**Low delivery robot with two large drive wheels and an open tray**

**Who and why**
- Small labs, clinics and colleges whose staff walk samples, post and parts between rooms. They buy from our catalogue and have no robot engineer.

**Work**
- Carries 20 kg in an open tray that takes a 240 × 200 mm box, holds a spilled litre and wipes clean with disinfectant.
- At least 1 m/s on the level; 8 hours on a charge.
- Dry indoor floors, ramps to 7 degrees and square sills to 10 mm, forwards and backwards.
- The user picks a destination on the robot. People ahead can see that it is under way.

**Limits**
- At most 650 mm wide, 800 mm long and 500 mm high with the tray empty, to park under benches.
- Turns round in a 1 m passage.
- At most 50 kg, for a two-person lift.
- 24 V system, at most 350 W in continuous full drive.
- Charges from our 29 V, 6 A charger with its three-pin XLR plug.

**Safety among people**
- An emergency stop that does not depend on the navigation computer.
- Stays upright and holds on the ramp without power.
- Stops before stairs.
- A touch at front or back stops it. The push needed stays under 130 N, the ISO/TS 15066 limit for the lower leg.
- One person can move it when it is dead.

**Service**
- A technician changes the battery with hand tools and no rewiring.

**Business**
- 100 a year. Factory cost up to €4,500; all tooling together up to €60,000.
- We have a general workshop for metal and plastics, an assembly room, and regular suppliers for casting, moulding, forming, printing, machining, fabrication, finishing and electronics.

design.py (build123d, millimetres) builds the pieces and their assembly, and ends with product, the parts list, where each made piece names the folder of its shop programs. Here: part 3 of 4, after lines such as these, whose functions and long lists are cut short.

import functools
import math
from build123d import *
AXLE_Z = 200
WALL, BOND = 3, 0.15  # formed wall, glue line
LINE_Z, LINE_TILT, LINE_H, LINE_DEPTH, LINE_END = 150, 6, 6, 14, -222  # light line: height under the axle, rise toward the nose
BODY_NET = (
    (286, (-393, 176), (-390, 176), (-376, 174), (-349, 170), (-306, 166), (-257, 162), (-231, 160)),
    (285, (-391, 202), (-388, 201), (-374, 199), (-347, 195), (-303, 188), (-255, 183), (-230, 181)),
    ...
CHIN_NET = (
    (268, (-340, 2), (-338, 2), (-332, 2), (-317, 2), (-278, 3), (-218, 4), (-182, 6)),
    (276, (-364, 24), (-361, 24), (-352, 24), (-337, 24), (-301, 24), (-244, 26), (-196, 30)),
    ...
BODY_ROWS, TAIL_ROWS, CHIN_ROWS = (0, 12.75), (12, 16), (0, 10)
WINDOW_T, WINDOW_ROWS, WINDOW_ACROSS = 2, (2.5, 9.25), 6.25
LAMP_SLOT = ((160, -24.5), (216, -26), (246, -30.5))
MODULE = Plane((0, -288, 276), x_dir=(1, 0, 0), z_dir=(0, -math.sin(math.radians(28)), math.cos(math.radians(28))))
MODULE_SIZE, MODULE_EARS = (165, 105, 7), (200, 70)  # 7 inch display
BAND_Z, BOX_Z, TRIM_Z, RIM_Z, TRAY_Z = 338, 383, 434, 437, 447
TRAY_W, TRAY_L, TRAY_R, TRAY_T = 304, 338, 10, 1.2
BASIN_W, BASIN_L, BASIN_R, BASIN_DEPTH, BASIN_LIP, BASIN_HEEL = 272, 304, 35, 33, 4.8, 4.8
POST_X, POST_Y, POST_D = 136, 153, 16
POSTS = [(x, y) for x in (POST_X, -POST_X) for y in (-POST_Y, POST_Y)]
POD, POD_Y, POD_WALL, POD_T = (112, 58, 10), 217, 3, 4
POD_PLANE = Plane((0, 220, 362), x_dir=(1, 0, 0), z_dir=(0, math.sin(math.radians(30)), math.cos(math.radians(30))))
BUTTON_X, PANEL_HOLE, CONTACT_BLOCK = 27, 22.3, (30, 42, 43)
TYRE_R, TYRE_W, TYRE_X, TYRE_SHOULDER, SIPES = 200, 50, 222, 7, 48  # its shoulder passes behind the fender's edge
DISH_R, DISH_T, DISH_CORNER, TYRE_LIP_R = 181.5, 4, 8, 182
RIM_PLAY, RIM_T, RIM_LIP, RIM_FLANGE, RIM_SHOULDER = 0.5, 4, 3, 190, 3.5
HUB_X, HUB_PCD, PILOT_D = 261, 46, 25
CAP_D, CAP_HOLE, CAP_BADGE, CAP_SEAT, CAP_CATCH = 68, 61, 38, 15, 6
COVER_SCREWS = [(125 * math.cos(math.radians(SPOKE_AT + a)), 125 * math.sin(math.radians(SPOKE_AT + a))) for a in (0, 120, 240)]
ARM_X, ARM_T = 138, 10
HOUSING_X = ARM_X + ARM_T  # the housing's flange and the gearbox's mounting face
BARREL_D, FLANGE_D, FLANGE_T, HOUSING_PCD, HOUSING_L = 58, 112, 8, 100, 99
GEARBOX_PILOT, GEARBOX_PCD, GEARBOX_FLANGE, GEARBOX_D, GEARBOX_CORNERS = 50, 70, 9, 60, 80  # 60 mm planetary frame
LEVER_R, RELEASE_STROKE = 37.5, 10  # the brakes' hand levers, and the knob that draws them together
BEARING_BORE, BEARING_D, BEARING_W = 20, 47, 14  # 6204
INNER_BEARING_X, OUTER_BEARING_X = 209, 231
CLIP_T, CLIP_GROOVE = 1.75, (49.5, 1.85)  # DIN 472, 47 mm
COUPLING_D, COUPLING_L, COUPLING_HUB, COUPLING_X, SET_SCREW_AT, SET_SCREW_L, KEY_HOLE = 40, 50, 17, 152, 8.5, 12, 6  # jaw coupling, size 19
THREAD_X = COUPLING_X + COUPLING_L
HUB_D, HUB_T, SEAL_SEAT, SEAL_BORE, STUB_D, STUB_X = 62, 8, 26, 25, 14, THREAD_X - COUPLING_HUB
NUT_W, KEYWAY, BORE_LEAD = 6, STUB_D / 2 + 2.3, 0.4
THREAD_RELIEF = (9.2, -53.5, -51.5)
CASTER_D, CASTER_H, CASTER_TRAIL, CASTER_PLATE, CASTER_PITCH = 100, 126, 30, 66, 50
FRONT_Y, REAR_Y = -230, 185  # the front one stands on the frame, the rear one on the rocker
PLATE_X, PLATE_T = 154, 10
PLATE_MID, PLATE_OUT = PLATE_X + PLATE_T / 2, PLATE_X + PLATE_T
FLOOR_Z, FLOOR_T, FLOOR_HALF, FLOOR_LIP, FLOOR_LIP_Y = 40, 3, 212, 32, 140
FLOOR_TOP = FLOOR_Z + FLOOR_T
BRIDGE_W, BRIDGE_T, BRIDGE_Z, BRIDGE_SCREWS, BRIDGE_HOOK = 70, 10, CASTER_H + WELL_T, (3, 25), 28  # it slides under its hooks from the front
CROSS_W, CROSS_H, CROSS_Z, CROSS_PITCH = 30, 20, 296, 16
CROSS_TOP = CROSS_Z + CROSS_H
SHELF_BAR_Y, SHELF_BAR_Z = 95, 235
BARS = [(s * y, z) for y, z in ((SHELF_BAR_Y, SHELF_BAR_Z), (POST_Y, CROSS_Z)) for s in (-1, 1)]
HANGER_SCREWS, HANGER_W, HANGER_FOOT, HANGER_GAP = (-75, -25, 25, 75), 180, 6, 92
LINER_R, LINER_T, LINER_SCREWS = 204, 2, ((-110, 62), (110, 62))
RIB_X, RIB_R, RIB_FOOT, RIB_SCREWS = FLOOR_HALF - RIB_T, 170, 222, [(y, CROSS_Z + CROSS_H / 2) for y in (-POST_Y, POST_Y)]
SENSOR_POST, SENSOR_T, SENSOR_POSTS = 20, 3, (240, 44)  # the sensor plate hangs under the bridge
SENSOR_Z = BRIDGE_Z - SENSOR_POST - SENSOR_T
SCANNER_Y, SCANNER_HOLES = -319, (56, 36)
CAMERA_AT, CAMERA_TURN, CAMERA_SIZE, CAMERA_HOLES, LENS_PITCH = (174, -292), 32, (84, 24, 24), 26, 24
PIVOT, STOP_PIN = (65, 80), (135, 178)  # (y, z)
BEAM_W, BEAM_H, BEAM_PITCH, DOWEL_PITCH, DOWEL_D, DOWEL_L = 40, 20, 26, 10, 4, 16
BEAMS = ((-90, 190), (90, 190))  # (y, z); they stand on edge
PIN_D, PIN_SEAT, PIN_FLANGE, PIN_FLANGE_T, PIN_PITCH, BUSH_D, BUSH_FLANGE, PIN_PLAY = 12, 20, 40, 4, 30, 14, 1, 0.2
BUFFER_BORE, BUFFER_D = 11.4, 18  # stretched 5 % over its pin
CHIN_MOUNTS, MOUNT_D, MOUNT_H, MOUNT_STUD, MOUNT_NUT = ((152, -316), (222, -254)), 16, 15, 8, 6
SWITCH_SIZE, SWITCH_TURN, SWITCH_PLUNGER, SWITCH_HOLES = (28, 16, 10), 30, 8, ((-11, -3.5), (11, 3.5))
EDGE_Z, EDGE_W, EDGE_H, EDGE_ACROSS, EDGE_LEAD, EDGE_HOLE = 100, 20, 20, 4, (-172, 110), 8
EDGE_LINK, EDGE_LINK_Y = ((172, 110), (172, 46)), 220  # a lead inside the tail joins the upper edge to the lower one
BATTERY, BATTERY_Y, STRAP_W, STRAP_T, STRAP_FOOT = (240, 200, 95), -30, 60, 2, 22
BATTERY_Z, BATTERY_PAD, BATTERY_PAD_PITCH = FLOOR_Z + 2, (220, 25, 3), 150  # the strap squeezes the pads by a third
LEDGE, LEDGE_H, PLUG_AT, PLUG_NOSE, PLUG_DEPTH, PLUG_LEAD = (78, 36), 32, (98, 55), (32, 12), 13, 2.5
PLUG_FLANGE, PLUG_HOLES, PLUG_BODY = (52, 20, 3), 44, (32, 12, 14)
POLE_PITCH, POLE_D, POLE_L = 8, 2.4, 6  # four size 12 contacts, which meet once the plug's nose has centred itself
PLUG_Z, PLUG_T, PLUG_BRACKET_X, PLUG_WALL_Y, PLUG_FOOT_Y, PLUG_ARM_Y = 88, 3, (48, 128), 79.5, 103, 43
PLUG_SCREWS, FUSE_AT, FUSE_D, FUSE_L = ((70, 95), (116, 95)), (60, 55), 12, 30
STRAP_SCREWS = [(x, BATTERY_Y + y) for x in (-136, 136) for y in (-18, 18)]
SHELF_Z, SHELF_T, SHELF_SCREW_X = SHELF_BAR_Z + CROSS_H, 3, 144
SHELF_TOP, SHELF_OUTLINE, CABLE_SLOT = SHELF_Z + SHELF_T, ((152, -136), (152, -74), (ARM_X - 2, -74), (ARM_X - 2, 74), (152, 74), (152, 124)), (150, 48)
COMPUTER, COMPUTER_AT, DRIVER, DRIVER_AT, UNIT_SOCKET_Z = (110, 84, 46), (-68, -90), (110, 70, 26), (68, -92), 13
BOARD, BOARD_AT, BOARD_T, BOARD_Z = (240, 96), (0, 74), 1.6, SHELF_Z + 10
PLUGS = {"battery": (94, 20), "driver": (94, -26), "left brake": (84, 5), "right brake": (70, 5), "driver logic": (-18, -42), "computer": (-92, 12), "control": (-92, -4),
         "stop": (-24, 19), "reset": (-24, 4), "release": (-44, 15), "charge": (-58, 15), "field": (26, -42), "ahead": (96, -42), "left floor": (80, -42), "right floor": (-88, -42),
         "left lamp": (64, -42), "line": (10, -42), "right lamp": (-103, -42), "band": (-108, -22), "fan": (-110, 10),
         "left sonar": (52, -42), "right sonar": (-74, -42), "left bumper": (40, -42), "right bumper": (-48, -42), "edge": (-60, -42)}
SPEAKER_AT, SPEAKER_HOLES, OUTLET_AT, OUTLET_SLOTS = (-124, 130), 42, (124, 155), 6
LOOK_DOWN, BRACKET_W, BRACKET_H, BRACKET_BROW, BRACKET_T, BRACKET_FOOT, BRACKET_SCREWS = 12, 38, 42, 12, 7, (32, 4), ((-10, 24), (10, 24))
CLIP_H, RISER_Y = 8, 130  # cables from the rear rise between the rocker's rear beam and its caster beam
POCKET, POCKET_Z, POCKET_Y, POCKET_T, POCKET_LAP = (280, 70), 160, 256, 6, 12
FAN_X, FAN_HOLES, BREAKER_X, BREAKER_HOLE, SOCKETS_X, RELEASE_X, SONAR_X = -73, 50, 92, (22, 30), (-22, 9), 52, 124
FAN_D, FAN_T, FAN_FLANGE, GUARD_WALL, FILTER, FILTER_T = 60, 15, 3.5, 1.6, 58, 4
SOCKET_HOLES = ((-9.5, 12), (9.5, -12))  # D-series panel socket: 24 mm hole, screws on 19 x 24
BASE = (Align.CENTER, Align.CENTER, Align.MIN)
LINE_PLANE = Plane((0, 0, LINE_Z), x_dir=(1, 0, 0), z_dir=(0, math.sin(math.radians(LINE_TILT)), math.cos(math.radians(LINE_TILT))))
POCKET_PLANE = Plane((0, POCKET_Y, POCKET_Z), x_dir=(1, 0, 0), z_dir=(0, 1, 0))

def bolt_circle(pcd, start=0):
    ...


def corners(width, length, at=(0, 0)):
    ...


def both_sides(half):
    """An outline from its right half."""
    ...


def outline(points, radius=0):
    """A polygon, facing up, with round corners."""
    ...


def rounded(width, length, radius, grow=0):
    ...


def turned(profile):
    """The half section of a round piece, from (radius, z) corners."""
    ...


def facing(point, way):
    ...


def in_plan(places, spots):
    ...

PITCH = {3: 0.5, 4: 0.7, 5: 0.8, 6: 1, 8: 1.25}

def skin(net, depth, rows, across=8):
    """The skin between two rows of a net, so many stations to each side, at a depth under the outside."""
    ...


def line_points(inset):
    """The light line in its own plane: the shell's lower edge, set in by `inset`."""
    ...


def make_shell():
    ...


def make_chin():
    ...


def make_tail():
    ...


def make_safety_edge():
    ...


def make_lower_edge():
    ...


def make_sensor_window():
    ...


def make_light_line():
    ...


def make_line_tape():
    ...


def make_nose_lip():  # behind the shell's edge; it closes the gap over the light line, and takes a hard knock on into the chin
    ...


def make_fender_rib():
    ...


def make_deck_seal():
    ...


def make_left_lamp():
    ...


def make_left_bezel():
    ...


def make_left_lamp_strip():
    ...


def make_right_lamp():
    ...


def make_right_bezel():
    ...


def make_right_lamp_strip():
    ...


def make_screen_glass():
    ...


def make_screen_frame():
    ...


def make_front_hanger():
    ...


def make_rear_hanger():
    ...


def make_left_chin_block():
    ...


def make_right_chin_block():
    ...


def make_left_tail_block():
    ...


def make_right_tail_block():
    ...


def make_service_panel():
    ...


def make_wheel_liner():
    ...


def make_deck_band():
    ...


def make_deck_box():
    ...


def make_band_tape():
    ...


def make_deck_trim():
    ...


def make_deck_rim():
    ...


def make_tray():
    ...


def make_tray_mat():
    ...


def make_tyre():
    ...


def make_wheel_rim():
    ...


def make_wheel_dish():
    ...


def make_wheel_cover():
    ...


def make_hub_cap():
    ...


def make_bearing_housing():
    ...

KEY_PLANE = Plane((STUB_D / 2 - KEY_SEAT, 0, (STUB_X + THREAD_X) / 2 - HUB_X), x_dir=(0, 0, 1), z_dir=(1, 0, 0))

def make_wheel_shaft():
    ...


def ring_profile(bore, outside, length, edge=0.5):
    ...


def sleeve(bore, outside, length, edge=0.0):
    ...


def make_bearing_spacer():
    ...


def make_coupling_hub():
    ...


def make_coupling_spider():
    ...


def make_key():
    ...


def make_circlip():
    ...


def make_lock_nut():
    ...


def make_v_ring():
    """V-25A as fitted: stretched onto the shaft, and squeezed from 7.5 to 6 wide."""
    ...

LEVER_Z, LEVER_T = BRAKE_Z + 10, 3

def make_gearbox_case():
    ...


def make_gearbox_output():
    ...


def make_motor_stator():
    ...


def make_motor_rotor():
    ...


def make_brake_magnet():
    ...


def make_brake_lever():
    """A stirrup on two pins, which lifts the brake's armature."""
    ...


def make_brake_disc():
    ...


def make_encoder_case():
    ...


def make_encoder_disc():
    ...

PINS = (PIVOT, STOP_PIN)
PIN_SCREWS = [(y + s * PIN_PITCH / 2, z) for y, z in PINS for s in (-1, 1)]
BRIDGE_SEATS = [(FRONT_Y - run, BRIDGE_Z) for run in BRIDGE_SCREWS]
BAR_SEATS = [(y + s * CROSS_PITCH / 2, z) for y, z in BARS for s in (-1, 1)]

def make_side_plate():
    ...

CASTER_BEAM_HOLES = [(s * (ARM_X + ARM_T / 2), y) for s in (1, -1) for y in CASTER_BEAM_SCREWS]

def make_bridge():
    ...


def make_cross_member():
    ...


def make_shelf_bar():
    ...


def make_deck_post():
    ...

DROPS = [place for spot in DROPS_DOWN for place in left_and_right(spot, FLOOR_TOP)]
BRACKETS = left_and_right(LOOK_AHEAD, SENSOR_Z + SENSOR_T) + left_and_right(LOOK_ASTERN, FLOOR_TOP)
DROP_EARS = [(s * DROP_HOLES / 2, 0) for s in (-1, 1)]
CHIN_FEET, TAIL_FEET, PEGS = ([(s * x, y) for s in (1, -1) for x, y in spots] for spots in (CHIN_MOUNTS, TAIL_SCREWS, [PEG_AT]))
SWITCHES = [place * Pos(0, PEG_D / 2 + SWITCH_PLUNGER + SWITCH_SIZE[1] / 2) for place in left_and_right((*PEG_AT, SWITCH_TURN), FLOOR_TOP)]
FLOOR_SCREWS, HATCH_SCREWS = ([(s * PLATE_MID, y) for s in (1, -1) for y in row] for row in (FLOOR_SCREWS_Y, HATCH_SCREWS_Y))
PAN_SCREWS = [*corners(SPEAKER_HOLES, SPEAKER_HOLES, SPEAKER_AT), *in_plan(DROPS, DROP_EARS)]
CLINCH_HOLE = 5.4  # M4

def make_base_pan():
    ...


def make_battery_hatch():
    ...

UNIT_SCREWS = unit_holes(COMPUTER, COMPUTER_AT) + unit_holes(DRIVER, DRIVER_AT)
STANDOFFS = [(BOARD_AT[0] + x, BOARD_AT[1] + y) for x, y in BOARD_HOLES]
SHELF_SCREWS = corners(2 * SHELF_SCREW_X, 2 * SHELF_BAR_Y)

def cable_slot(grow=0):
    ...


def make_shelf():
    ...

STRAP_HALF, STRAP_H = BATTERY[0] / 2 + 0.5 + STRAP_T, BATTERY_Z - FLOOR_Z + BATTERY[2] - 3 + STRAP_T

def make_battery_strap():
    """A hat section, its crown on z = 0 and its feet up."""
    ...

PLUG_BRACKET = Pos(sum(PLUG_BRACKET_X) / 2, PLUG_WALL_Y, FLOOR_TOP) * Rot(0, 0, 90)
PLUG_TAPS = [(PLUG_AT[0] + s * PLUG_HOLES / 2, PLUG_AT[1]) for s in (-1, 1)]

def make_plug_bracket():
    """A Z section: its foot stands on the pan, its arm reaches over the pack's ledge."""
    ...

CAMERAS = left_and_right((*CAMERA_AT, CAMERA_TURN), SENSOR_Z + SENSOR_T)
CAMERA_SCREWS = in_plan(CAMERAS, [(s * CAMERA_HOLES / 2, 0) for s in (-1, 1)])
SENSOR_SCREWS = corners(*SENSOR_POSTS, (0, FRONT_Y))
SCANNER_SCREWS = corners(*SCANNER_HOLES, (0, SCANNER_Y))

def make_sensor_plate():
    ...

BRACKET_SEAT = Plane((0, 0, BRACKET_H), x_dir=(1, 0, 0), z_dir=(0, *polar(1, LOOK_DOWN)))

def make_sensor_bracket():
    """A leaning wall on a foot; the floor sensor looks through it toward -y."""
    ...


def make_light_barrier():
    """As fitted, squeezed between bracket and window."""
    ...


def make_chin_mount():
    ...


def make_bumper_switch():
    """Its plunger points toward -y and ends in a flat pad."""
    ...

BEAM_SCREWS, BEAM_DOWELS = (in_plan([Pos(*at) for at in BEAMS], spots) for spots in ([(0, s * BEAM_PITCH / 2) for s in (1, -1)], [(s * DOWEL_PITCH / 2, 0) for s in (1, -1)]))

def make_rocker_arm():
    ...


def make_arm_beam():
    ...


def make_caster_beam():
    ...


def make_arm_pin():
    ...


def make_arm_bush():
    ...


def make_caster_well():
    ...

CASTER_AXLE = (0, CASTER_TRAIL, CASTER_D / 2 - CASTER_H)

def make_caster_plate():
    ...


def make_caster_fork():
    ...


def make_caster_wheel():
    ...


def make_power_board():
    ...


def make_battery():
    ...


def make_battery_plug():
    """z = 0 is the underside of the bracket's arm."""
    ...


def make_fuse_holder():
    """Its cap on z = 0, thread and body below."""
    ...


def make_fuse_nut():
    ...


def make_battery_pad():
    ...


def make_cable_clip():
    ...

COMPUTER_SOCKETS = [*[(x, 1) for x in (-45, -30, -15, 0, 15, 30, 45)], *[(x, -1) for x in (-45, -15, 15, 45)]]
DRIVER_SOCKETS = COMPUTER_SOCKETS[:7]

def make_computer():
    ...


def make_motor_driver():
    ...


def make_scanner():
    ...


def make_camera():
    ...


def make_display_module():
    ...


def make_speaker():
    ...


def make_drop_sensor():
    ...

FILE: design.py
def make_fan():
    with BuildPart() as fan:
        with BuildSketch():
            RectangleRounded(FAN_D, FAN_D, 4)
            with Locations(*corners(FAN_HOLES, FAN_HOLES)):
                Circle(1.7, mode=Mode.SUBTRACT)
        extrude(amount=FAN_FLANGE)
        Cylinder(FAN_D / 2, FAN_T, align=BASE)
        Cylinder(FAN_D / 2 - 1.5, FAN_T, align=BASE, mode=Mode.SUBTRACT)
        Cylinder(12, 14, align=BASE)
        with Locations(*[Rot(0, 0, k * 360 / 7) * Pos(20, 0, 8) * Rot(35, 0, 0) for k in range(7)]):
            Box(17.5, 10, 1)
    return fan.part


def fan_slots():
    with BuildSketch(mode=Mode.PRIVATE) as grille:
        for k in range(-3, 4):
            with Locations((0, 7.5 * k)):
                SlotOverall(2 * math.sqrt(28**2 - (7.5 * k) ** 2), 4.5)
    return grille.sketch


def make_fan_guard():
    bore, depth = FAN_D / 2 + 0.4, FAN_T - FAN_FLANGE + 2
    with BuildPart() as guard:
        with BuildSketch():
            RectangleRounded(FAN_D + 5, FAN_D + 5, 6)
            with Locations(*corners(FAN_HOLES, FAN_HOLES)):
                Circle(1.7, mode=Mode.SUBTRACT)
        extrude(amount=FAN_FLANGE)
        Cylinder(bore + GUARD_WALL, depth + GUARD_WALL, align=BASE)
        Cylinder(bore, depth, align=BASE, mode=Mode.SUBTRACT)
        extrude(Pos(0, 0, depth) * fan_slots(), GUARD_WALL, mode=Mode.SUBTRACT)
        with Locations((0, bore)):
            Box(5, 6, 7.5, align=BASE, mode=Mode.SUBTRACT)  # way for the lead
    return guard.part


def make_fan_filter():
    with BuildPart() as pad:
        extrude(rounded(FILTER, FILTER, 3), FILTER_T)
    return pad.part


def panel_device(head, depth):
    """A 22 mm device: its head on z = 0, thread and body below."""
    with BuildPart() as device:
        revolve(turned([(0, -depth), (10, -depth), (10, -14), (11, -14), (11, 0), *head]))
    return device.part


def make_stop_button():
    return panel_device([(15, 0), (15, 6), (11, 8), (11, 14), (20, 16), (20, 22), (16, 26), (0, 28)], 15)


def make_reset_button():
    return panel_device([(15, 0), (15, 8), (14, 10), (11.5, 10), (11.5, 9), (0, 9)], 15)


def contact_block():
    """A fixing nut with its adapter and two contact elements; z = 0 is the back of the panel."""
    with BuildPart() as block:
        Cylinder(CONTACT_BLOCK[0] / 2, 6, align=BASE)
        with Locations((0, 0, 6)):
            Box(*CONTACT_BLOCK[:2], CONTACT_BLOCK[2] - 6, align=BASE)
        Cylinder(11, 12, align=BASE, mode=Mode.SUBTRACT)
        with Locations((0, 0, 16)):
            Box(1, *CONTACT_BLOCK[1:], align=BASE, mode=Mode.SUBTRACT)
    return block.part


def make_release_sleeve():
    with BuildPart() as body:
        add(panel_device([(13.5, 0), (13.5, 2), (12, 3), (0, 3)], 36))
        revolve(turned([(0, 3), (3.05, 3), (3.05, -8), (5.1, -8), (5.1, -12 - RELEASE_STROKE), (0, -12 - RELEASE_STROKE)]), mode=Mode.SUBTRACT)
    return body.part


def make_release_knob():
    """A ring for a finger or a tow strap."""
    with BuildPart() as knob:
        revolve(turned([(0, -12 - RELEASE_STROKE), (5, -12 - RELEASE_STROKE), (5, -8 - RELEASE_STROKE), (3, -8 - RELEASE_STROKE), (3, 4), (5, 4), (5, 9), (0, 9)]))
        with Locations(facing((0, 0, 18.5), (0, 1, 0))):
            Torus(11, 2.5)
    return knob.part


def make_sonar():
    return panel_device([(13.5, 0), (13.5, 3), (12, 5), (8, 5), (8, 4), (0, 4)], 28)


def make_ring_nut():
    with BuildPart() as nut:
        Cylinder(13.5, 5, align=BASE)
        Hole(11)
        with PolarLocations(13.5, 6):
            Box(2, 3, 5, align=BASE, mode=Mode.SUBTRACT)
    return nut.part


def make_breaker():
    w, h = BREAKER_HOLE[0] - 0.3, BREAKER_HOLE[1] / 2 - 0.15
    with BuildPart() as breaker:
        extrude(Plane.YZ * outline(both_sides([(h, -30), (h, -POCKET_T - 4), (h + 0.65, -POCKET_T - 0.1), (h, -POCKET_T - 0.1), (h, 0)])), w / 2, both=True)
        Box(w + 3, 2 * h + 4, 2, align=BASE)
        extrude(Plane.YZ * outline([(-11, 2), (11, 2), (11, 7), (0, 3.5), (-11, 3)]), 8, both=True)
    return breaker.part


def d_socket():
    with BuildPart() as socket:
        with BuildSketch():
            RectangleRounded(26, 31, 3)
            with Locations(*SOCKET_HOLES):
                Circle(1.7, mode=Mode.SUBTRACT)
        extrude(amount=2.5)
        with Locations((0, 0, -24)):
            Cylinder(11.8, 24, align=BASE)
    return socket.part


def make_charge_socket():
    with BuildPart() as socket:
        add(d_socket())
        revolve(turned(ring_profile(16, 19.2, 16, 0.3)).moved(Pos(0, 0, -13)), mode=Mode.SUBTRACT)
        with PolarLocations(4, 3):
            Cylinder(1.3, 24, mode=Mode.SUBTRACT)
    return socket.part


def make_service_socket():
    with BuildPart() as socket:
        add(d_socket())
        Box(13, 5.5, 20, mode=Mode.SUBTRACT)
    return socket.part


def make_grommet():
    with BuildPart() as grommet:
        for grow, low, high in ((1, -1.5, 0), (0, 0, SHELF_T), (3, SHELF_T, SHELF_T + 2)):
            extrude(Pos(0, 0, low) * (cable_slot(grow) - cable_slot(-2)), high - low)
    return grommet.part


# ---------------------------------------------------------------- standard parts
HEADS = {"ISO7380": {3: (5.7, 1.65, 2), 4: (7.6, 2.2, 2.5), 5: (9.5, 2.75, 3), 6: (10.5, 3.3, 4), 8: (14, 4.4, 5)},
         "ISO4762": {5: (8.5, 5, 4), 6: (10, 6, 5)}, "TAPPING": {2.9: (5.5, 2.4, 2), 4.2: (8, 3.5, 3)}}


@functools.cache
def make_screw(standard, d, length):
    across, high, key = HEADS[standard][d]
    crown = [(across / 2, high)] if standard == "ISO4762" else [(across / 2, 0.15 * high), (0.45 * across, 0.4 * high), (0.22 * across + 0.2, high)]
    tip = [(0.3, -length), (d / 2, 0.8 * d - length)] if standard == "TAPPING" else [(0.4 * d, -length), (d / 2, 0.1 * d - length)]
    with BuildPart() as screw:
        revolve(turned([(0, -length), *tip, (d / 2, 0), (across / 2, 0), *crown, (0, high)]))
        with BuildSketch(Plane.XY.offset(high)):
            RegularPolygon(key / 2, 6, major_radius=False)
        extrude(amount=-high / 2, mode=Mode.SUBTRACT)
    return screw.part


def make_set_screw():
    with BuildPart() as screw:
        revolve(turned([(0, -SET_SCREW_L), (1.55, -SET_SCREW_L), (2, 0.48 - SET_SCREW_L), (2, 0), (0, 0)]))
        with BuildSketch():
            RegularPolygon(1, 6, major_radius=False)
        extrude(amount=-2.5, mode=Mode.SUBTRACT)
    return screw.part


def make_dowel():
    with BuildPart() as dowel:
        Cylinder(DOWEL_D / 2, DOWEL_L, align=BASE)
        chamfer(dowel.edges().filter_by(GeomType.CIRCLE), 0.4)
    return dowel.part


@functools.cache
def make_clinch_nut():
    with BuildPart() as nut:
        revolve(turned([(2, -0.9), (CLINCH_HOLE / 2, -0.9), (CLINCH_HOLE / 2, 0), (3.95, 0), (3.95, 2), (2, 2)]))
    return nut.part


def make_insert():
    with BuildPart() as insert:
        revolve(turned([(2.5, -8), (3, -8), (3, 0), (2.5, 0)]))
    return insert.part


def make_sensor_post():
    with BuildPart() as post:
        with BuildSketch():
            RegularPolygon(3.5, 6, major_radius=False)
        extrude(amount=SENSOR_POST)
        Cylinder(2, 16)
        with Locations((0, 0, SENSOR_POST)):
            Hole(2, 11)
    return post.part


if __name__ == "__main__":
    HERE, FLIP, UP, DOWN = Location(), Rot(180, 0, 0), (0, 0, 1), (0, 0, -1)
    SIDES = [Rot(0, 0, a) for a in (0, 180)]  # left, right
    CASTERS = [Pos(0, y, CASTER_H) for y in (FRONT_Y, REAR_Y)]
    STRAP = Pos(0, BATTERY_Y, FLOOR_Z + STRAP_H) * FLIP
    BUTTONS = [POD_PLANE.location * Pos(x, 0) for x in (BUTTON_X, -BUTTON_X)]  # stop, reset
    BLOCKS = [place * Pos(0, 0, -POD_T) * FLIP for place in BUTTONS]
    FLOOR_SENSORS = DROPS + [place * BRACKET_SEAT.location for place in BRACKETS]
    RISERS_X = [PLUG_AT[0] + s * 9 for s in (-1, 1)]  # from the breaker, and from the pack's minus
    CLIPS = [Pos(x, RISER_Y + CLIP_H, CROSS_Z + CROSS_H / 2) * Rot(90, 0, 0) for x in RISERS_X]
    POCKET_FACE, POCKET_BACK = POCKET_PLANE.location, POCKET_PLANE.offset(-POCKET_T).location * FLIP

    def on_axle(x, turn=Location()):
        return [side * Pos(x, 0, AXLE_Z) * Rot(0, 90, 0) * turn for side in SIDES]

    def standing(spots, z, way=UP):
        return [facing((x, y, z), way) for x, y in spots]

    def flanking(spots, x, way=1):
        return [facing((s * x, y, z), (s * way, 0, 0)) for s in (1, -1) for y, z in spots]

    def round_axle(x, spots, turn=Location()):
        return [place * Pos(*spot) * turn for place in on_axle(x) for spot in spots]

    def copies(piece, places):
        return [place * piece for place in places]

    def button(d, length):
        return make_screw("ISO7380", d, length)

    def cap(d, length):
        return make_screw("ISO4762", d, length)

    tapping = make_screw("TAPPING", 2.9, 9.5)
    gearmotors, cases = on_axle(HOUSING_X), on_axle(HOUSING_X, Rot(0, 0, 90))  # plugs up, brake levers down
    bearings = [on_axle(x)[k] for k in (0, 1) for x in (OUTER_BEARING_X, INNER_BEARING_X)]
    hubs = [on_axle(x, turn)[k] for k in (0, 1) for x, turn in ((COUPLING_X, HERE), (THREAD_X, FLIP))]
    assembly = Compound(children=[
        Pos(0, 0, FLOOR_Z) * make_base_pan(),  # Base pan-1
        *copies(make_side_plate(), [Plane.YZ.offset(x).location for x in (PLATE_X, -PLATE_OUT)]),  # Side plate
        Pos(0, FRONT_Y, BRIDGE_Z) * make_bridge(),  # Bridge-1
        *copies(make_shelf_bar(), [Pos(0, *spot) for spot in BARS[:2]]),  # Shelf bar
        *copies(make_cross_member(), [Pos(0, *spot) for spot in BARS[2:]]),  # Cross member
        *copies(make_deck_post(), standing(POSTS, CROSS_TOP)),  # Deck post
        *copies(cap(5, 20), [Pos(s * PLATE_MID, y, z + BRIDGE_T) for y, z in BRIDGE_SEATS for s in (1, -1)]),  # Frame screw
        *copies(cap(5, 30), [Pos(s * PLATE_MID, y, z + CROSS_H) for y, z in BAR_SEATS for s in (1, -1)]),  # Bar screw
        *copies(cap(5, 30), standing(POSTS, CROSS_Z, DOWN)),  # Post screw
        *copies(button(4, 12), standing(FLOOR_SCREWS, FLOOR_Z, DOWN)),  # Floor screw
        *copies(make_clinch_nut(), flanking(LINER_SCREWS, FLOOR_HALF - FLOOR_T, -1)),  # Pan nut
        *copies(make_rocker_arm(), [Plane.YZ.offset(x).location for x in (ARM_X, -HOUSING_X)]),  # Rocker arm

        *copies(make_arm_beam(), [Pos(0, *at) * Rot(90, 0, 0) * Pos(0, 0, -BEAM_H / 2) for at in BEAMS]),  # Arm beam
        *copies(make_dowel(), flanking(BEAM_DOWELS, ARM_X - DOWEL_L / 2)),  # Beam dowel
        *copies(button(6, 20), flanking(BEAM_SCREWS, HOUSING_X)),  # Beam screw
        *copies(make_arm_bush(), flanking([PIVOT], HOUSING_X)),  # Arm bush
        *copies(make_arm_pin(), flanking(PINS, PLATE_OUT)),  # Arm pin
        *copies(button(4, 12), flanking(PIN_SCREWS, PLATE_OUT + PIN_FLANGE_T)),  # Pin screw
        *copies(sleeve(BUFFER_BORE, BUFFER_D, ARM_T + 2), flanking([STOP_PIN], ARM_X - 1)),  # Arm buffer
        Pos(0, REAR_Y, BRIDGE_Z) * make_caster_beam(),  # Caster beam-1
        *copies(cap(5, 20), standing([(x, REAR_Y + y) for x, y in CASTER_BEAM_HOLES], BRIDGE_Z, DOWN)),  # Caster beam screw
        *copies(make_bearing_housing(), on_axle(HOUSING_X)),  # Bearing housing
        *copies(cap(6, 16), round_axle(HOUSING_X + FLANGE_T, bolt_circle(HOUSING_PCD, 45))),  # Housing screw
        *copies(sleeve(29.2, BEARING_D, BEARING_W, 0.3), bearings),  # Bearing outer ring
        *copies(sleeve(BEARING_BORE, 28.6, BEARING_W, 0.3), bearings),  # Bearing inner ring
        *copies(make_circlip(), on_axle(OUTER_BEARING_X - CLIP_T)),  # Circlip
        *copies(make_bearing_spacer(), on_axle(INNER_BEARING_X + BEARING_W)),  # Bearing spacer
        *copies(make_wheel_shaft(), on_axle(HUB_X)),  # Wheel shaft
        *copies(make_v_ring(), on_axle(HOUSING_X + HOUSING_L)),  # V-ring
        *copies(make_lock_nut(), on_axle(INNER_BEARING_X - NUT_W)),  # Lock nut
        *copies(make_key(), on_axle(HUB_X, KEY_PLANE.location)),  # Key
        *copies(make_coupling_hub(), hubs),  # Coupling hub
        *copies(make_set_screw(), [hub * facing((0, STUB_D / 2 - 0.01 + SET_SCREW_L, SET_SCREW_AT), (0, 1, 0)) for hub in hubs]),  # Coupling screw
        *copies(make_coupling_spider(), on_axle(COUPLING_X + COUPLING_HUB)),  # Coupling spider
        *copies(make_gearbox_case(), cases),  # Gearbox case
        *copies(make_gearbox_output(), gearmotors),  # Gearbox output
        *copies(make_motor_stator(), cases),  # Motor stator
        *copies(make_motor_rotor(), gearmotors),  # Motor rotor
        *copies(make_brake_magnet(), cases),  # Brake magnet
        *copies(make_brake_disc(), gearmotors),  # Brake disc
        *copies(make_brake_lever(), cases),  # Brake lever
        *copies(make_encoder_case(), cases),  # Encoder case
        *copies(make_encoder_disc(), gearmotors),  # Encoder disc
        *copies(cap(5, 16), round_axle(HOUSING_X - GEARBOX_FLANGE, bolt_circle(GEARBOX_PCD, 45), FLIP)),  # Gearbox screw
        *copies(make_wheel_dish(), on_axle(HUB_X, FLIP)),  # Wheel dish
        *copies(make_wheel_rim(), on_axle(TYRE_X - RIM_LIP)),  # Wheel rim
        *copies(make_tyre(), on_axle(TYRE_X)),  # Tyre
        *copies(make_wheel_cover(), on_axle(HUB_X + DISH_T)),  # Wheel cover
        *copies(make_hub_cap(), on_axle(HUB_X + DISH_T + CAP_SEAT)),  # Hub cap
        *copies(button(8, 12), round_axle(HUB_X + DISH_T, bolt_circle(HUB_PCD))),  # Wheel screw
        *copies(make_screw("TAPPING", 4.2, 13), round_axle(HUB_X, COVER_SCREWS, FLIP)),  # Cover screw
        *copies(make_wheel_liner(), [Plane.YZ.offset(x).location for x in (FLOOR_HALF, -FLOOR_HALF - LINER_T)]),  # Wheel liner
        *copies(button(4, 8), flanking(LINER_SCREWS, FLOOR_HALF + LINER_T)),  # Liner screw
        *copies(button(4, 16), flanking(RIB_SCREWS, FLOOR_HALF + LINER_T)),  # Rib screw
        *copies(make_caster_well(), [place * FLIP for place in CASTERS]),  # Caster well
        *copies(make_caster_plate(), CASTERS),  # Caster plate
        *copies(make_caster_fork(), CASTERS),  # Caster fork
        *copies(make_caster_wheel(), [place * facing(CASTER_AXLE, (1, 0, 0)) for place in CASTERS]),  # Caster wheel
        *copies(button(6, 12), [place * Pos(x, y, -3) * FLIP for place in CASTERS for x, y in corners(CASTER_PITCH, CASTER_PITCH)]),  # Caster screw
        Pos(0, 0, FLOOR_Z - FLOOR_T) * make_battery_hatch(),  # Battery hatch-1
        *copies(button(4, 16), standing(HATCH_SCREWS, FLOOR_Z - FLOOR_T, DOWN)),  # Hatch screw
        *copies(make_battery_pad(), [Pos(0, BATTERY_Y + s * BATTERY_PAD_PITCH / 2, FLOOR_Z) for s in (-1, 1)]),  # Battery pad
        Pos(0, BATTERY_Y, BATTERY_Z) * make_battery(),  # Battery-1
        STRAP * make_battery_strap(),  # Battery strap-1
        *copies(make_clinch_nut(), standing(STRAP_SCREWS, FLOOR_Z + STRAP_T)),  # Strap nut
        *copies(button(4, 8), standing(STRAP_SCREWS, FLOOR_Z - FLOOR_T, DOWN)),  # Strap screw
        PLUG_BRACKET * make_plug_bracket(),  # Plug bracket-1
        *copies(make_clinch_nut(), standing(PLUG_SCREWS, FLOOR_TOP + PLUG_T)),  # Plug bracket nut
        *copies(button(4, 10), standing(PLUG_SCREWS, FLOOR_Z, DOWN)),  # Plug bracket screw
        Pos(*PLUG_AT, PLUG_Z) * make_battery_plug(),  # Battery plug-1
        *copies(button(3, 8), standing(PLUG_TAPS, PLUG_Z - PLUG_FLANGE[2], DOWN)),  # Plug screw
        Pos(*FUSE_AT, PLUG_Z) * FLIP * make_fuse_holder(),  # Charge fuse-1
        Pos(*FUSE_AT, PLUG_Z + PLUG_T) * Rot(0, 0, 30) * make_fuse_nut(),  # Fuse nut-1
        *copies(make_cable_clip(), CLIPS),  # Cable clip
        Pos(0, 0, SHELF_Z) * make_shelf(),  # Shelf-1
        *copies(make_clinch_nut(), standing(UNIT_SCREWS, SHELF_Z, DOWN)),  # Shelf nut
        *copies(button(4, 12), standing(SHELF_SCREWS, SHELF_TOP)),  # Shelf screw
        Pos(0, 0, SHELF_Z) * make_grommet(),  # Grommet-1
        *copies(sleeve(3, 4.2, BOARD_Z - SHELF_Z), standing(STANDOFFS, SHELF_Z)),  # Standoff
        Pos(*BOARD_AT, BOARD_Z) * make_power_board(),  # Power board-1
        *copies(button(3, 6), standing(STANDOFFS, BOARD_Z + BOARD_T)),  # Board screw
        Pos(*COMPUTER_AT, SHELF_TOP) * make_computer(),  # Computer-1
        Pos(*DRIVER_AT, SHELF_TOP) * make_motor_driver(),  # Motor driver-1
        *copies(button(4, 8), standing(UNIT_SCREWS, SHELF_TOP + 3)),  # Unit screw
        Pos(*SPEAKER_AT, FLOOR_TOP) * make_speaker(),  # Speaker-1
        *copies(make_drop_sensor(), FLOOR_SENSORS),  # Drop sensor
        *copies(button(3, 6), standing(PAN_SCREWS, FLOOR_TOP + 3)),  # Pan screw
        *copies(make_sensor_bracket(), BRACKETS),  # Sensor bracket
        *copies(make_light_barrier(), [place * Pos(0, 0, -BRACKET_T) * FLIP for place in FLOOR_SENSORS[4:6]]),  # Light barrier
        *copies(tapping, [place * Pos(*ear, 3) for place in FLOOR_SENSORS[4:] for ear in DROP_EARS]),  # Eye screw
        *copies(button(3, 8), [place * Pos(*spot, BRACKET_FOOT[1]) for place in BRACKETS for spot in BRACKET_SCREWS]),  # Bracket screw
        Pos(0, 0, SENSOR_Z) * make_sensor_plate(),  # Sensor plate-1
        *copies(make_sensor_post(), standing(SENSOR_SCREWS, BRIDGE_Z, DOWN)),  # Sensor post
        *copies(button(4, 12), standing(SENSOR_SCREWS, SENSOR_Z, DOWN)),  # Sensor plate screw
        Pos(0, SCANNER_Y, SENSOR_Z + SENSOR_T) * make_scanner(),  # Laser scanner-1
        *copies(make_camera(), CAMERAS),  # Depth camera
        *copies(button(3, 8), standing(SCANNER_SCREWS, SENSOR_Z + SENSOR_T + 5) + standing(CAMERA_SCREWS, SENSOR_Z, DOWN)),  # Sensor screw
        HERE * make_chin(),  # Chin-1
        LINE_PLANE.location * make_sensor_window(),  # Sensor window-1
        LINE_PLANE.offset(-LINE_H / 2).location * make_light_line(),  # Light line-1
        LINE_PLANE.offset(-LINE_H / 2).location * make_line_tape(),  # Line tape-1
        LINE_PLANE.offset(LINE_H / 2).location * make_nose_lip(),  # Nose lip-1
        HERE * make_left_lamp(),  # Left lamp-1
        HERE * make_right_lamp(),  # Right lamp-1
        HERE * make_left_bezel(),  # Left bezel-1
        HERE * make_right_bezel(),  # Right bezel-1
        HERE * make_left_lamp_strip(),  # Left lamp strip-1
        HERE * make_right_lamp_strip(),  # Right lamp strip-1
        HERE * make_left_chin_block(),  # Left chin block-1
        HERE * make_right_chin_block(),  # Right chin block-1
        *copies(make_chin_mount(), standing(CHIN_FEET, FLOOR_TOP)),  # Chin mount
        *copies(button(5, 8), standing(CHIN_FEET, FLOOR_Z, DOWN)),  # Mount screw
        *copies(make_bumper_switch(), SWITCHES),  # Bumper switch
        *copies(button(3, 14), standing(in_plan(SWITCHES, SWITCH_HOLES), FLOOR_TOP + SWITCH_SIZE[2])),  # Switch screw
        HERE * make_tail(),  # Tail-1
        HERE * make_safety_edge(),  # Safety edge-1
        HERE * make_lower_edge(),  # Lower edge-1
        HERE * make_left_tail_block(),  # Left tail block-1
        HERE * make_right_tail_block(),  # Right tail block-1
        HERE * make_service_panel(),  # Service panel-1
        *copies(make_insert(), standing(CHIN_FEET, FLOOR_TOP + MOUNT_H, DOWN) + standing(TAIL_FEET, FLOOR_TOP, DOWN)),  # Insert
        *copies(button(5, 12), standing(TAIL_FEET, FLOOR_Z, DOWN)),  # Skirt screw
        POCKET_BACK * Pos(FAN_X, 0) * make_fan(),  # Fan-1
        POCKET_BACK * Pos(FAN_X, 0, FAN_FLANGE) * make_fan_guard(),  # Fan guard-1
        POCKET_FACE * Pos(FAN_X, 0) * make_fan_filter(),  # Fan filter-1
        POCKET_FACE * Pos(BREAKER_X, 0) * make_breaker(),  # Main breaker-1
        POCKET_FACE * Pos(SOCKETS_X[0], 0) * make_charge_socket(),  # Charge socket-1
        POCKET_FACE * Pos(SOCKETS_X[1], 0) * make_service_socket(),  # Service socket-1
        POCKET_FACE * Pos(RELEASE_X, 0) * make_release_sleeve(),  # Release sleeve-1
        POCKET_FACE * Pos(RELEASE_X, 0) * make_release_knob(),  # Release knob-1
        *copies(make_sonar(), [POCKET_FACE * Pos(x, 0) for x in (SONAR_X, -SONAR_X)]),  # Rear sonar
        *copies(make_ring_nut(), [POCKET_BACK * Pos(x, 0) for x in (RELEASE_X, SONAR_X, -SONAR_X)]),  # Ring nut
        *copies(make_screw("TAPPING", 2.9, 13), [POCKET_BACK * Pos(x, y, 2 * FAN_FLANGE) for x, y in corners(FAN_HOLES, FAN_HOLES, (FAN_X, 0))]),  # Fan screw
        *copies(tapping, [POCKET_FACE * Pos(x + u, v, 2.5) for x in SOCKETS_X for u, v in SOCKET_HOLES]),  # Socket screw
        HERE * make_shell(),  # Shell-1
        *copies(make_fender_rib(), [Plane.YZ.offset(x).location for x in (RIB_X, -FLOOR_HALF)]),  # Fender rib
        HERE * make_deck_seal(),  # Deck seal-1
        HERE * make_front_hanger(),  # Front hanger-1
        HERE * make_rear_hanger(),  # Rear hanger-1
        *copies(cap(5, 16), standing([(x, y) for y in (-POST_Y, POST_Y) for x in HANGER_SCREWS], CROSS_TOP + HANGER_FOOT)),  # Hanger screw
        BUTTONS[0] * make_stop_button(),  # Stop button-1
        BUTTONS[1] * make_reset_button(),  # Reset button-1
        BLOCKS[0] * contact_block(),  # Stop contacts-1
        BLOCKS[1] * contact_block(),  # Reset contacts-1
        HERE * make_screen_glass(),  # Screen glass-1
        MODULE.location * make_screen_frame(),  # Screen frame-1
        MODULE.location * make_display_module(),  # Display module-1
        *copies(tapping, [MODULE.location * Pos(x, y, -1.5) * FLIP for x, y in corners(*MODULE_EARS)]),  # Display screw
        Pos(0, 0, BAND_Z) * make_deck_band(),  # Deck band-1
        Pos(0, 0, BOX_Z - 18) * make_band_tape(),  # Band tape-1
        Pos(0, 0, BOX_Z) * make_deck_box(),  # Deck box-1
        Pos(0, 0, TRIM_Z) * make_deck_trim(),  # Deck trim-1
        Pos(0, 0, RIM_Z) * make_deck_rim(),  # Deck rim-1
        Pos(0, 0, TRAY_Z) * make_tray(),  # Tray-1
        Pos(0, 0, TRAY_Z + TRAY_T - BASIN_DEPTH) * make_tray_mat(),  # Tray mat-1
        *copies(button(4, 25), standing(POSTS, TRAY_Z + TRAY_T)),  # Tray screw
    ])

    def made(name, material, finish, **more):
        return {name: {"folder": name.lower().replace(" ", "_"), "material": material, "finish": finish, **more}}

    def unit(name, bought, finish, grams, **more):
        return {name: {"bought": bought, "finish": finish, "grams": grams, **more}}

    def standard(bought, *names):
        return {name: {"bought": bought} for name in names}

    def thread(male, d, start, end, pitch=None):
        return {"male": male, "d": d, "pitch": pitch or PITCH[d], "from": start, "to": end}

    def each(name, *span):
        """Copies 1 to n, or first to last."""
        return [f"{name}-{k}" for k in range(span[0] if len(span) > 1 else 1, span[-1] + 1)]

    def of_side(k, *names):
        """The left (1) or right (2) copies of pieces, given as a name or (name, copies a side)."""
        return [c for name in names for n, count in [name if isinstance(name, tuple) else (name, 1)] for c in each(n, (k - 1) * count + 1, k * count)]

    def put(names, way=None, travel=30, **more):
        return {"put": [names] if isinstance(names, str) else names, **({"from": way, "travel": travel} if way else {}), **more}

    def group(name, *steps):
        return {"group": name, "steps": list(steps)}

    BLUE, ALU, BLACK, PRINTED = "#0070a8 paint", "aluminium 6061-T6", "#1a1a1c plastic", "dark grey plastic"
    SHEET = "aluminium 5052-H32"
    GEARMOTOR = "brushless servo gearmotor 24 V 150 W 0.4 N m, planetary gearbox 40:1, spring brake 0.4 N m 5 W that stays open at 12 V, with hand lever, 1024-line encoder"
    CASTER = "swivel castor 100 mm, double ball race, polyurethane wheel, 80 kg"
    RELEASE = "hold-to-release pull ring 22 mm, spring return, no latch, with Bowden cable and position switch, 10 mm stroke"
    M22, M22_NUT = [thread(True, 22, [0, 0, 0], [0, 0, -14], 1)], [thread(False, 22, [0, 0, 0], [0, 0, 12], 1)]
    LEFT, RIGHT, AHEAD, ASTERN = (1, 0, 0), (-1, 0, 0), (0, -1, 0), (0, 1, 0)
    HANDS = ((1, "left", LEFT, RIGHT), (2, "right", RIGHT, LEFT))
    GEARMOTOR_PARTS = ("Gearbox case", "Gearbox output", "Motor stator", "Motor rotor", "Brake magnet", "Brake disc", "Brake lever", "Encoder case", "Encoder disc")
    CASTER_PARTS = ("Caster plate", "Caster fork", "Caster wheel")

    def way_of(place, local):
        return tuple(round(v, 4) for v in (place * Pos(*local)).position - place.position)

    def drive_steps(k, hand, out, inward):
        outer, inner = ([f"Bearing {ring} ring-{n}" for ring in ("outer", "inner")] for n in (2 * k - 1, 2 * k))
        motor_hub, wheel_hub = ([put(f"Coupling hub-{n}", way, 80), put(f"Coupling screw-{n}", way_of(hubs[n - 1], ASTERN), 50)] for n, way in ((2 * k - 1, out), (2 * k, inward)))
        return [
            group(f"{hand} shaft", put(f"Wheel shaft-{k}"), put(f"V-ring-{k}", inward, 90), put(f"Key-{k}", DOWN, 15)),
            group(f"{hand} motor", put(of_side(k, *GEARMOTOR_PARTS)), *motor_hub, put(f"Coupling spider-{k}", out)),
            group(f"{hand} drive", put(f"Bearing housing-{k}"), put(outer, inward, 110), put(f"Circlip-{k}", inward, 95), put(f"@{hand} shaft", out, 80),
                  put(f"Bearing spacer-{k}", inward, 95), put(inner, inward, 85), put(f"Lock nut-{k}", inward, 70), *wheel_hub,
                  put(f"@{hand} motor", inward, 50), *[put(each("Gearbox screw", 4 * k - n, 4 * k - n + 1), path=[(25 * inward[0], 0, 0), (0, 40 * s * out[0], 0)]) for n, s in ((3, 1), (1, -1))]),
            group(f"{hand} wheel", put(f"Wheel dish-{k}"), put(f"Wheel rim-{k}", inward, 60), put(f"Tyre-{k}", out, 60), put(f"Wheel cover-{k}", out, 25), put(of_side(k, ("Cover screw", 3)), inward, 50)),
            group(f"{hand} cheek", put(f"Rocker arm-{k}"), put(f"Arm bush-{k}", out, 15)),
            group(f"{hand} stop", put(f"Arm pin-{2 * k}"), put(f"Arm buffer-{k}", inward, 20)),
        ]

    def eye_steps(n):
        back = way_of(FLOOR_SENSORS[n + 3], UP)
        return group(f"eye {n}", put(f"Sensor bracket-{n}"), put(f"Drop sensor-{n + 4}", back), put(of_side(n, ("Eye screw", 2)), back),
                     *[put(f"Light barrier-{n}", way_of(FLOOR_SENSORS[n + 3], DOWN))] * (n < 3))

    def cable(d, finish, *spots, on=(), bend=4):
        """Straight runs between corners, with bends of so many diameters' radius. `on` names the bodies of the first spots; the others are on the frame."""
        points, bodies = [p.position if isinstance(p, Location) else Vector(p) for p in spots], [*on, *["frame"] * (len(spots) - len(on))]
        ways = [(b - a).normalized() for a, b in zip(points, points[1:])]
        marks = [(bodies[0], points[0], ways[0])]
        for body, p, a, b in zip(bodies[1:], points[1:], ways, ways[1:]):
            turn = math.radians(a.get_angle(b)) / 2
            reach, sag = bend * d * math.tan(turn), bend * d * (1 / math.cos(turn) - 1)
            marks += [(body, p - a * reach, a), (body, p + (b - a).normalized() * sag, (a + b).normalized()), (body, p + b * reach, b)]
        marks.append((bodies[-1], points[-1], ways[-1]))
        return {"d": d, "finish": finish, "through": [[body, [round(v, 2) for v in p], [round(v, 3) for v in way]] for body, p, way in marks]}

    def plug(name, z, pole=0):
        """Down into a plug of the power board, from the height z."""
        x, y = BOARD_AT[0] + PLUGS[name][0] + 3.6 * pole, BOARD_AT[1] + PLUGS[name][1]
        return (x, y, z), (x, y, BOARD_Z + BOARD_T)

    def port(at, size, socket, run, drop, pole=0):
        """Into a socket of the computer or the driver, after a straight run; down to that from the height `drop`, if there is one."""
        x, y, z = at[0] + socket[0] + 3 * pole, at[1] + socket[1] * (size[1] / 2 + 4), SHELF_TOP + UNIT_SOCKET_Z
        return *[(x, y + socket[1] * run, drop)] * bool(drop), (x, y + socket[1] * run, z), (x, y, z)

    def computer(k, drop=0, run=22):
        return port(COMPUTER_AT, COMPUTER, COMPUTER_SOCKETS[k], run, drop)

    def driver(k, drop=0, pole=0):
        return port(DRIVER_AT, DRIVER, DRIVER_SOCKETS[k], 28, drop, pole)

    def gearmotor(d, finish, s, socket, *rest):
        """From a plug of the left (1) or right (-1) gearmotor up through the shelf's slot, in a tall loop that takes up the rocker's travel."""
        x = s * (HOUSING_X + socket[1])
        return cable(d, finish, (x, 0, AXLE_Z + socket[0]), (x, 0, rest[0][2]), *rest, on=["rocker"])

    def pocket(x, depth, z, up=0):
        """From the back of a device in the service panel, high over the caster beam and up behind the shelf to the height z."""
        return (x, POCKET_Y - depth, POCKET_Z + up), (x, POCKET_Y - depth - 10, POCKET_Z + up), (x, RISER_Y, SHELF_BAR_Z), (x, RISER_Y, z)

    def pole(k):
        """Up out of the battery's plug: charge plus (0), charge minus, load plus, load minus (3)."""
        return [(PLUG_AT[0] + (k - 1.5) * POLE_PITCH, PLUG_AT[1], z) for z in (PLUG_Z + PLUG_BODY[2], BRIDGE_Z + 4)]

    def to_pocket(start, riser, x, depth, up=0):
        """Astern under the rocker's rear beam, up at `riser` and over the caster beam to a device in the service panel."""
        return *start, (riser, RISER_Y - 4, start[-1][2]), (riser, RISER_Y - 4, AXLE_Z), (x, POCKET_Y - depth - 14, POCKET_Z + up), (x, POCKET_Y - depth, POCKET_Z + up)

    def fuse(s):
        return [(FUSE_AT[0] + 3 * s, FUSE_AT[1], z) for z in (PLUG_Z + FUSE_L, BRIDGE_Z + 4)]

    def bumper(k, s, hand):
        """From a bumper switch, up outside the side plate and under the front cross member."""
        x, (start, corner) = s * (PLATE_OUT + 9), [(SWITCHES[k] * Pos(0, SWITCH_SIZE[1] / 2 + run, SWITCH_SIZE[2] / 2)).position for run in (0, 7)]
        return cable(3, DARK, start, corner, (x, -195, corner.Z), (x, -195, 288), (x, -40, 288), (x, -10, 324), *plug(f"{hand} bumper", 324))

    def pod(k):
        """From the stop (0) or reset (1) contacts, under the rear cross member."""
        start, corner = ((BLOCKS[k] * Pos(8, 0, CONTACT_BLOCK[2] + run)).position for run in (0, 38))
        return start, corner, (corner.X, RISER_Y - 6, corner.Z)

    def eye(k, socket):
        """Out of one of a floor sensor's two sockets."""
        return [FLOOR_SENSORS[k] * Pos(4 * socket, 0, 14 + run) for run in (0, 26)]

    def floor_chain(k, s, hand):
        """Down one side: the rear sensor, the one in the tyre's track, and the one in the nose."""
        gutter = s * (PLATE_OUT + 28)
        return [cable(3, GREY, *plug(f"{hand} floor", 296)[::-1], (s * 180, 32, 296), (s * 180, 122, 296), (s * 180, 122, 104), *eye(6 + k, s)[::-1]),
                cable(3, GREY, *eye(6 + k, -s), (gutter, 120, 60), (gutter, -175, 60), *eye(2 + k, s)[::-1]),
                cable(3, GREY, *eye(2 + k, -s), (s * 186, -240, 90), (s * 172, -288, 88), *eye(k, s)[::-1])]

    def past_units(x, z):
        """Along the shelf from the nose, beside or between the computer and the driver."""
        return (x, -POST_Y - 22, z), (x, 0, z)

    def scanner(s):
        return [(s * x, SCANNER_Y, SENSOR_Z + SENSOR_T + z) for x, z in ((30, 10), (54, 10), (54, 70))]

    def lamp(s):
        x, z = LAMP_SLOT[0]
        start = skin(CHIN_NET, WALL + WINDOW_T + 2, WINDOW_ROWS, WINDOW_ACROSS).find_intersection_points(Axis(LINE_PLANE.from_local_coords((s * x, 0, z)), -LINE_PLANE.y_dir))[0][0]
        return start, start + (-s * 22, 18, 0), *past_units(s * 133, 288)

    RED, DARK, GREY = "red rubber", "black rubber", "grey rubber"
    LINE_BACK = LINE_PLANE.from_local_coords((0, min(y for _, y in line_points(LINE_DEPTH + 2)), 0))
    LEVER_X, BOWDEN_Z = HOUSING_X + LEVER_Z, AXLE_Z - LEVER_R
    EDGE_BACK, *LINK_BACKS = [skin(BODY_NET, -BOND, TAIL_ROWS, EDGE_ACROSS).find_intersection_points(Axis((x, 0, z), ASTERN))[0][0] for x, z in (EDGE_LEAD, *EDGE_LINK)]

    product = {
        "name": "Drobot two-wheeled delivery robot",
        "yearly": 100,
        "pieces": {
            **made("Shell", "ABS", BLUE), **made("Chin", "ABS", BLUE), **made("Tail", "ABS", BLUE), **made("Deck box", "ABS", BLUE),
            **made("Sensor window", "PC", "#23282b plastic"),  # dark to the eye, clear to the floor sensors' infrared
            **made("Light line", "acrylic", "white plastic"), **made("Deck band", "acrylic", "#dcedf1 plastic"),
            **made("Left lamp", "resin", "#6fdcff plastic"), **made("Right lamp", "resin", "#6fdcff plastic"),
            **made("Left bezel", "PA12", "black plastic"), **made("Right bezel", "PA12", "black plastic"),
            **made("Screen frame", "PA12", BLACK), **made("Front hanger", "PA12", PRINTED), **made("Rear hanger", "PA12", PRINTED),
            **made("Left chin block", "PA12", PRINTED), **made("Right chin block", "PA12", PRINTED), **made("Service panel", "PA12", BLACK),
            **made("Left tail block", "PA12", PRINTED), **made("Right tail block", "PA12", PRINTED), **made("Fan guard", "PA12", PRINTED), **made("Sensor bracket", "PA12", BLACK),
            **made("Wheel liner", "ABS", BLACK), **made("Fender rib", "ABS", BLACK), **made("Nose lip", "ABS", BLACK), **made("Deck trim", SHEET, "polished aluminium"), **made("Deck rim", ALU, BLUE),
            **made("Tray", "stainless steel 304", "polished stainless steel"), **made("Tray mat", "stainless steel 304", "stainless steel"),
            **made("Wheel dish", SHEET, "dark grey paint"), **made("Wheel rim", "aluminium 6063-T6", "dark grey paint"),
            **made("Wheel cover", "ABS", "#151516 plastic"), **made("Hub cap", "PA12", "#151516 paint"),
            **made("Bearing housing", ALU, "aluminium"), **made("Bearing spacer", "steel C45", "steel"),
            **made("Wheel shaft", "alloy steel 42CrMo4", "blackened steel", threads=[thread(True, 20, [0, 0, THREAD_X - HUB_X], [0, 0, THREAD_RELIEF[1]], 1)]),
            **made("Base pan", SHEET, "black paint"), **made("Battery hatch", SHEET, "black paint"), **made("Caster well", SHEET, "black paint"),
            **made("Side plate", SHEET, "dark grey anodised aluminium"), **made("Bridge", "mild steel S235", "blackened steel"),
            **made("Cross member", ALU, "anodised aluminium"), **made("Shelf bar", ALU, "anodised aluminium"), **made("Deck post", ALU, "aluminium"), **made("Shelf", SHEET, "anodised aluminium"),
            **made("Battery strap", SHEET, "anodised aluminium"), **made("Plug bracket", SHEET, "anodised aluminium"), **made("Sensor plate", SHEET, "black paint"),
            **made("Rocker arm", SHEET, "anodised aluminium"), **made("Arm beam", ALU, "anodised aluminium"), **made("Arm pin", "steel C45", "blackened steel"),
            **made("Caster beam", "mild steel S235", "blackened steel"), **made("Power board", "FR4", "green"),
            **unit("Tyre", "solid rubber tyre 400 x 50, for bonding to a 372 mm rim", "#2a2626 rubber", 1000, material="rubber NR"),
            **unit("Gearbox case", GEARMOTOR, "steel", 620), **unit("Gearbox output", GEARMOTOR, "steel", 480),
            **unit("Motor stator", GEARMOTOR, "black paint", 430), **unit("Motor rotor", GEARMOTOR, "steel", 210),
            **unit("Brake magnet", GEARMOTOR, "zinc steel", 330), **unit("Brake disc", GEARMOTOR, "dark grey plastic", 25), **unit("Brake lever", GEARMOTOR, "zinc steel", 13),
            **unit("Encoder case", GEARMOTOR, BLACK, 30), **unit("Encoder disc", GEARMOTOR, "steel", 5),
            **unit("Coupling hub", "jaw coupling hub, size 19 compact, 14 bore with keyway", "aluminium", 60, threads=[thread(False, 4, [0, COUPLING_D / 2, SET_SCREW_AT], [0, STUB_D / 2, SET_SCREW_AT])]),
            **unit("Coupling spider", "jaw coupling spider, size 19, 98 Shore A, 21 N m", "red plastic", 12, material="TPU"),
            **unit("Caster plate", CASTER, "zinc steel", 170), **unit("Caster fork", CASTER, "zinc steel", 180), **unit("Caster wheel", CASTER, "grey plastic", 210, material="TPU"),
            **unit("Circlip", "internal circlip DIN 472 47 x 1.75", "blackened steel", 6, material="spring steel", flexible=True),
            **unit("Lock nut", "self-locking bearing nut KM4 M20 x 1", "steel", 20, threads=[thread(False, 20, [0, 0, 0], [0, 0, NUT_W], 1)]),
            **unit("Key", "parallel key DIN 6885 A 5 x 5 x 14", "steel", 3), **unit("V-ring", "V-ring shaft seal V-25A", "black rubber", 2, material="rubber NBR"),

            **unit("Arm bush", "flanged polymer plain bush 12 x 14 x 11", "grey plastic", 1, material="acetal (POM)"),
            **unit("Arm buffer", "rubber sleeve for a 12 mm rod, 18 across, 12 long", "black rubber", 2, material="rubber EPDM"),
            **unit("Battery pad", "self-adhesive EPDM foam strip 25 x 3, 220 long", "black rubber", 3, material="foam"),
            **unit("Deck seal", "self-adhesive closed-cell EPDM foam strip 9 x 6, 1320 long", "black rubber", 10, material="foam"),
            **unit("Fan filter", "open-cell filter foam pad for a 60 mm fan, 4 thick", "dark grey rubber", 1, material="foam"),
            **unit("Light barrier", "self-adhesive black foam sleeve 22 x 13, two bores of 7, 16 long", "black rubber", 1, material="foam"),
            **unit("Chin mount", "rubber bobbin mount 16 x 15, 45 Shore A, steel stud and nut M5", "black rubber", 9,
                   threads=[thread(True, 5, [0, 0, MOUNT_H], [0, 0, MOUNT_H + MOUNT_STUD]), thread(False, 5, [0, 0, 0], [0, 0, MOUNT_NUT])]),
            **unit("Bumper switch", "sealed plunger switch 24 V 1 A, normally closed, trips at 1 mm, 5 mm of travel", BLACK, 12),
            **unit("Safety edge", "self-adhesive pressure-sensitive safety edge 20 x 20, 460 long, leads at both ends", "black rubber", 130, material="rubber EPDM"),
            **unit("Lower edge", "self-adhesive pressure-sensitive safety edge 20 x 20, 445 long, 8k2 end resistor", "black rubber", 125, material="rubber EPDM"),
            **unit("Cable clip", "self-adhesive cable clip for 3 to 5 mm", "white plastic", 1, material="PA6"),
            **unit("Grommet", "rubber grommet strip for 3 mm sheet, 355 long", "black rubber", 8, material="rubber EPDM"),
            **unit("Sensor post", "hexagon spacer M4 x 20, male and female", "zinc steel", 6,
                   threads=[thread(True, 4, [0, 0, 0], [0, 0, -8]), thread(False, 4, [0, 0, SENSOR_POST], [0, 0, SENSOR_POST - 11])]),
            **unit("Battery", "LiFePO4 battery pack 24 V 30 Ah, 40 A, with protection board, thermistor and recessed four-pole drawer socket", "#30343a plastic", 6600),
            **unit("Battery plug", "blind-mate drawer plug, four poles 35 A, contacts floating 2 mm in their flange", BLACK, 25),
            **unit("Charge fuse", "panel fuse holder with ceramic fuse 8 A 125 V DC, 5 x 20", BLACK, 10, threads=[thread(True, FUSE_D, [0, 0, 0], [0, 0, -12], 1)]),
            **unit("Fuse nut", "panel nut M12 x 1", BLACK, 1, threads=[thread(False, FUSE_D, [0, 0, 0], [0, 0, 4], 1)]),
            **unit("Computer", "passively cooled computer 12 V 15 W with radio, CAN and inertial sensor", "black anodised aluminium", 750),
            **unit("Motor driver", "dual brushless motor driver 24 V, 2 x 15 A, CAN, encoder inputs and outputs, two speed-limit inputs, separate logic supply", "aluminium", 340),
            **unit("Laser scanner", "planar laser scanner 5 V 2 W, 20 m, with protective-field output and an input that switches between two fields", "#14383c plastic", 190),
            **unit("Depth camera", "stereo depth camera USB 5 V 2 W", "#3a3e40 plastic", 75, threads=[thread(False, 3, [x, 0, 0], [x, 0, 7]) for x in (-CAMERA_HOLES / 2, CAMERA_HOLES / 2)]),
            **unit("Display module", "7 inch display module with touch controller, 5 V 3 W", BLACK, 280),
            **unit("Screen glass", "curved toughened cover glass, black border, touch foil", "#222224 paint", 230, material="glass"),
            **unit("Line tape", "white LED tape 12 V 4 W", "white plastic", 12), **unit("Band tape", "RGB LED tape 12 V 4 W", "white plastic", 12),
            **unit("Left lamp strip", "blue LED tape 12 V 1 W", "white plastic", 3), **unit("Right lamp strip", "blue LED tape 12 V 1 W", "white plastic", 3),
            **unit("Speaker", "loudspeaker 8 ohm 3 W", BLACK, 60), **unit("Fan", "fan 60 mm 12 V 1.5 W", BLACK, 40),
            **unit("Drop sensor", "infrared time-of-flight floor sensor 5 V 0.3 W, 2 m, 100 Hz, RS-485 in and out", BLACK, 8),
            **unit("Main breaker", "snap-in rocker switch with thermal circuit breaker 32 V 25 A", "red plastic", 30, material="PA6"),
            **unit("Charge socket", "female XLR charging socket, D series, 29 V 6 A, pin 3 inhibit", "nickel", 25), **unit("Service socket", "USB service socket, D series", "nickel", 20),
            **unit("Stop button", "emergency stop mushroom head 22 mm, twist to release", "red plastic", 30, threads=M22),
            **unit("Reset button", "flush push button head 22 mm", "blue plastic", 12, threads=M22),
            **unit("Stop contacts", "contact block with fixing nut, two normally closed contacts, 24 V 3 A", "dark grey plastic", 30, threads=M22_NUT),
            **unit("Reset contacts", "contact block with fixing nut, two normally open contacts, 24 V 3 A", "dark grey plastic", 30, threads=M22_NUT),
            **unit("Release sleeve", RELEASE, "stainless steel", 60, threads=M22), **unit("Release knob", RELEASE, "blackened steel", 20),
            **unit("Rear sonar", "ultrasonic range sensor 22 mm, 5 V 0.2 W, RS-485", BLACK, 20, threads=M22),
            **unit("Ring nut", "panel ring nut M22 x 1", BLACK, 2, threads=[thread(False, 22, [0, 0, 0], [0, 0, 5], 1)]),
            **standard("BEARING 6204", "Bearing outer ring", "Bearing inner ring"), **standard("ISO2338 4x16", "Beam dowel"), **standard("ISO4026 M4x12", "Coupling screw"),
            **standard("ISO4762 M5x16", "Gearbox screw", "Hanger screw"), **standard("ISO4762 M5x20", "Frame screw", "Caster beam screw"), **standard("ISO4762 M5x30", "Post screw", "Bar screw"),
            **standard("ISO4762 M6x16", "Housing screw"), **standard("ISO7380 M8x12", "Wheel screw"), **standard("ISO7380 M6x20", "Beam screw"), **standard("ISO7380 M6x12", "Caster screw"),
            **standard("ISO7380 M5x12", "Skirt screw"), **standard("ISO7380 M5x8", "Mount screw"), "Tray screw": {"bought": "ISO7380 M4x25", "finish": "stainless steel"},
            **standard("ISO7380 M4x16", "Hatch screw", "Rib screw"), **standard("ISO7380 M4x12", "Floor screw", "Shelf screw", "Pin screw", "Sensor plate screw"),
            **standard("ISO7380 M4x8", "Liner screw", "Strap screw", "Unit screw"), **standard("ISO7380 M3x8", "Sensor screw", "Bracket screw", "Plug screw"), **standard("ISO7380 M3x6", "Board screw", "Pan screw"),
            **standard("ISO7380 M4x10", "Plug bracket screw"), **standard("ISO7380 M3x14", "Switch screw"),
            **standard("TAPPING 4.2x13", "Cover screw"), **standard("TAPPING 2.9x13", "Fan screw"), **standard("TAPPING 2.9x9.5", "Socket screw", "Display screw", "Eye screw"),
            **standard("CLINCH M4", "Pan nut", "Shelf nut", "Strap nut", "Plug bracket nut"), **standard("STANDOFF M3x10", "Standoff"), **standard("INSERT M5x8", "Insert"),
        },
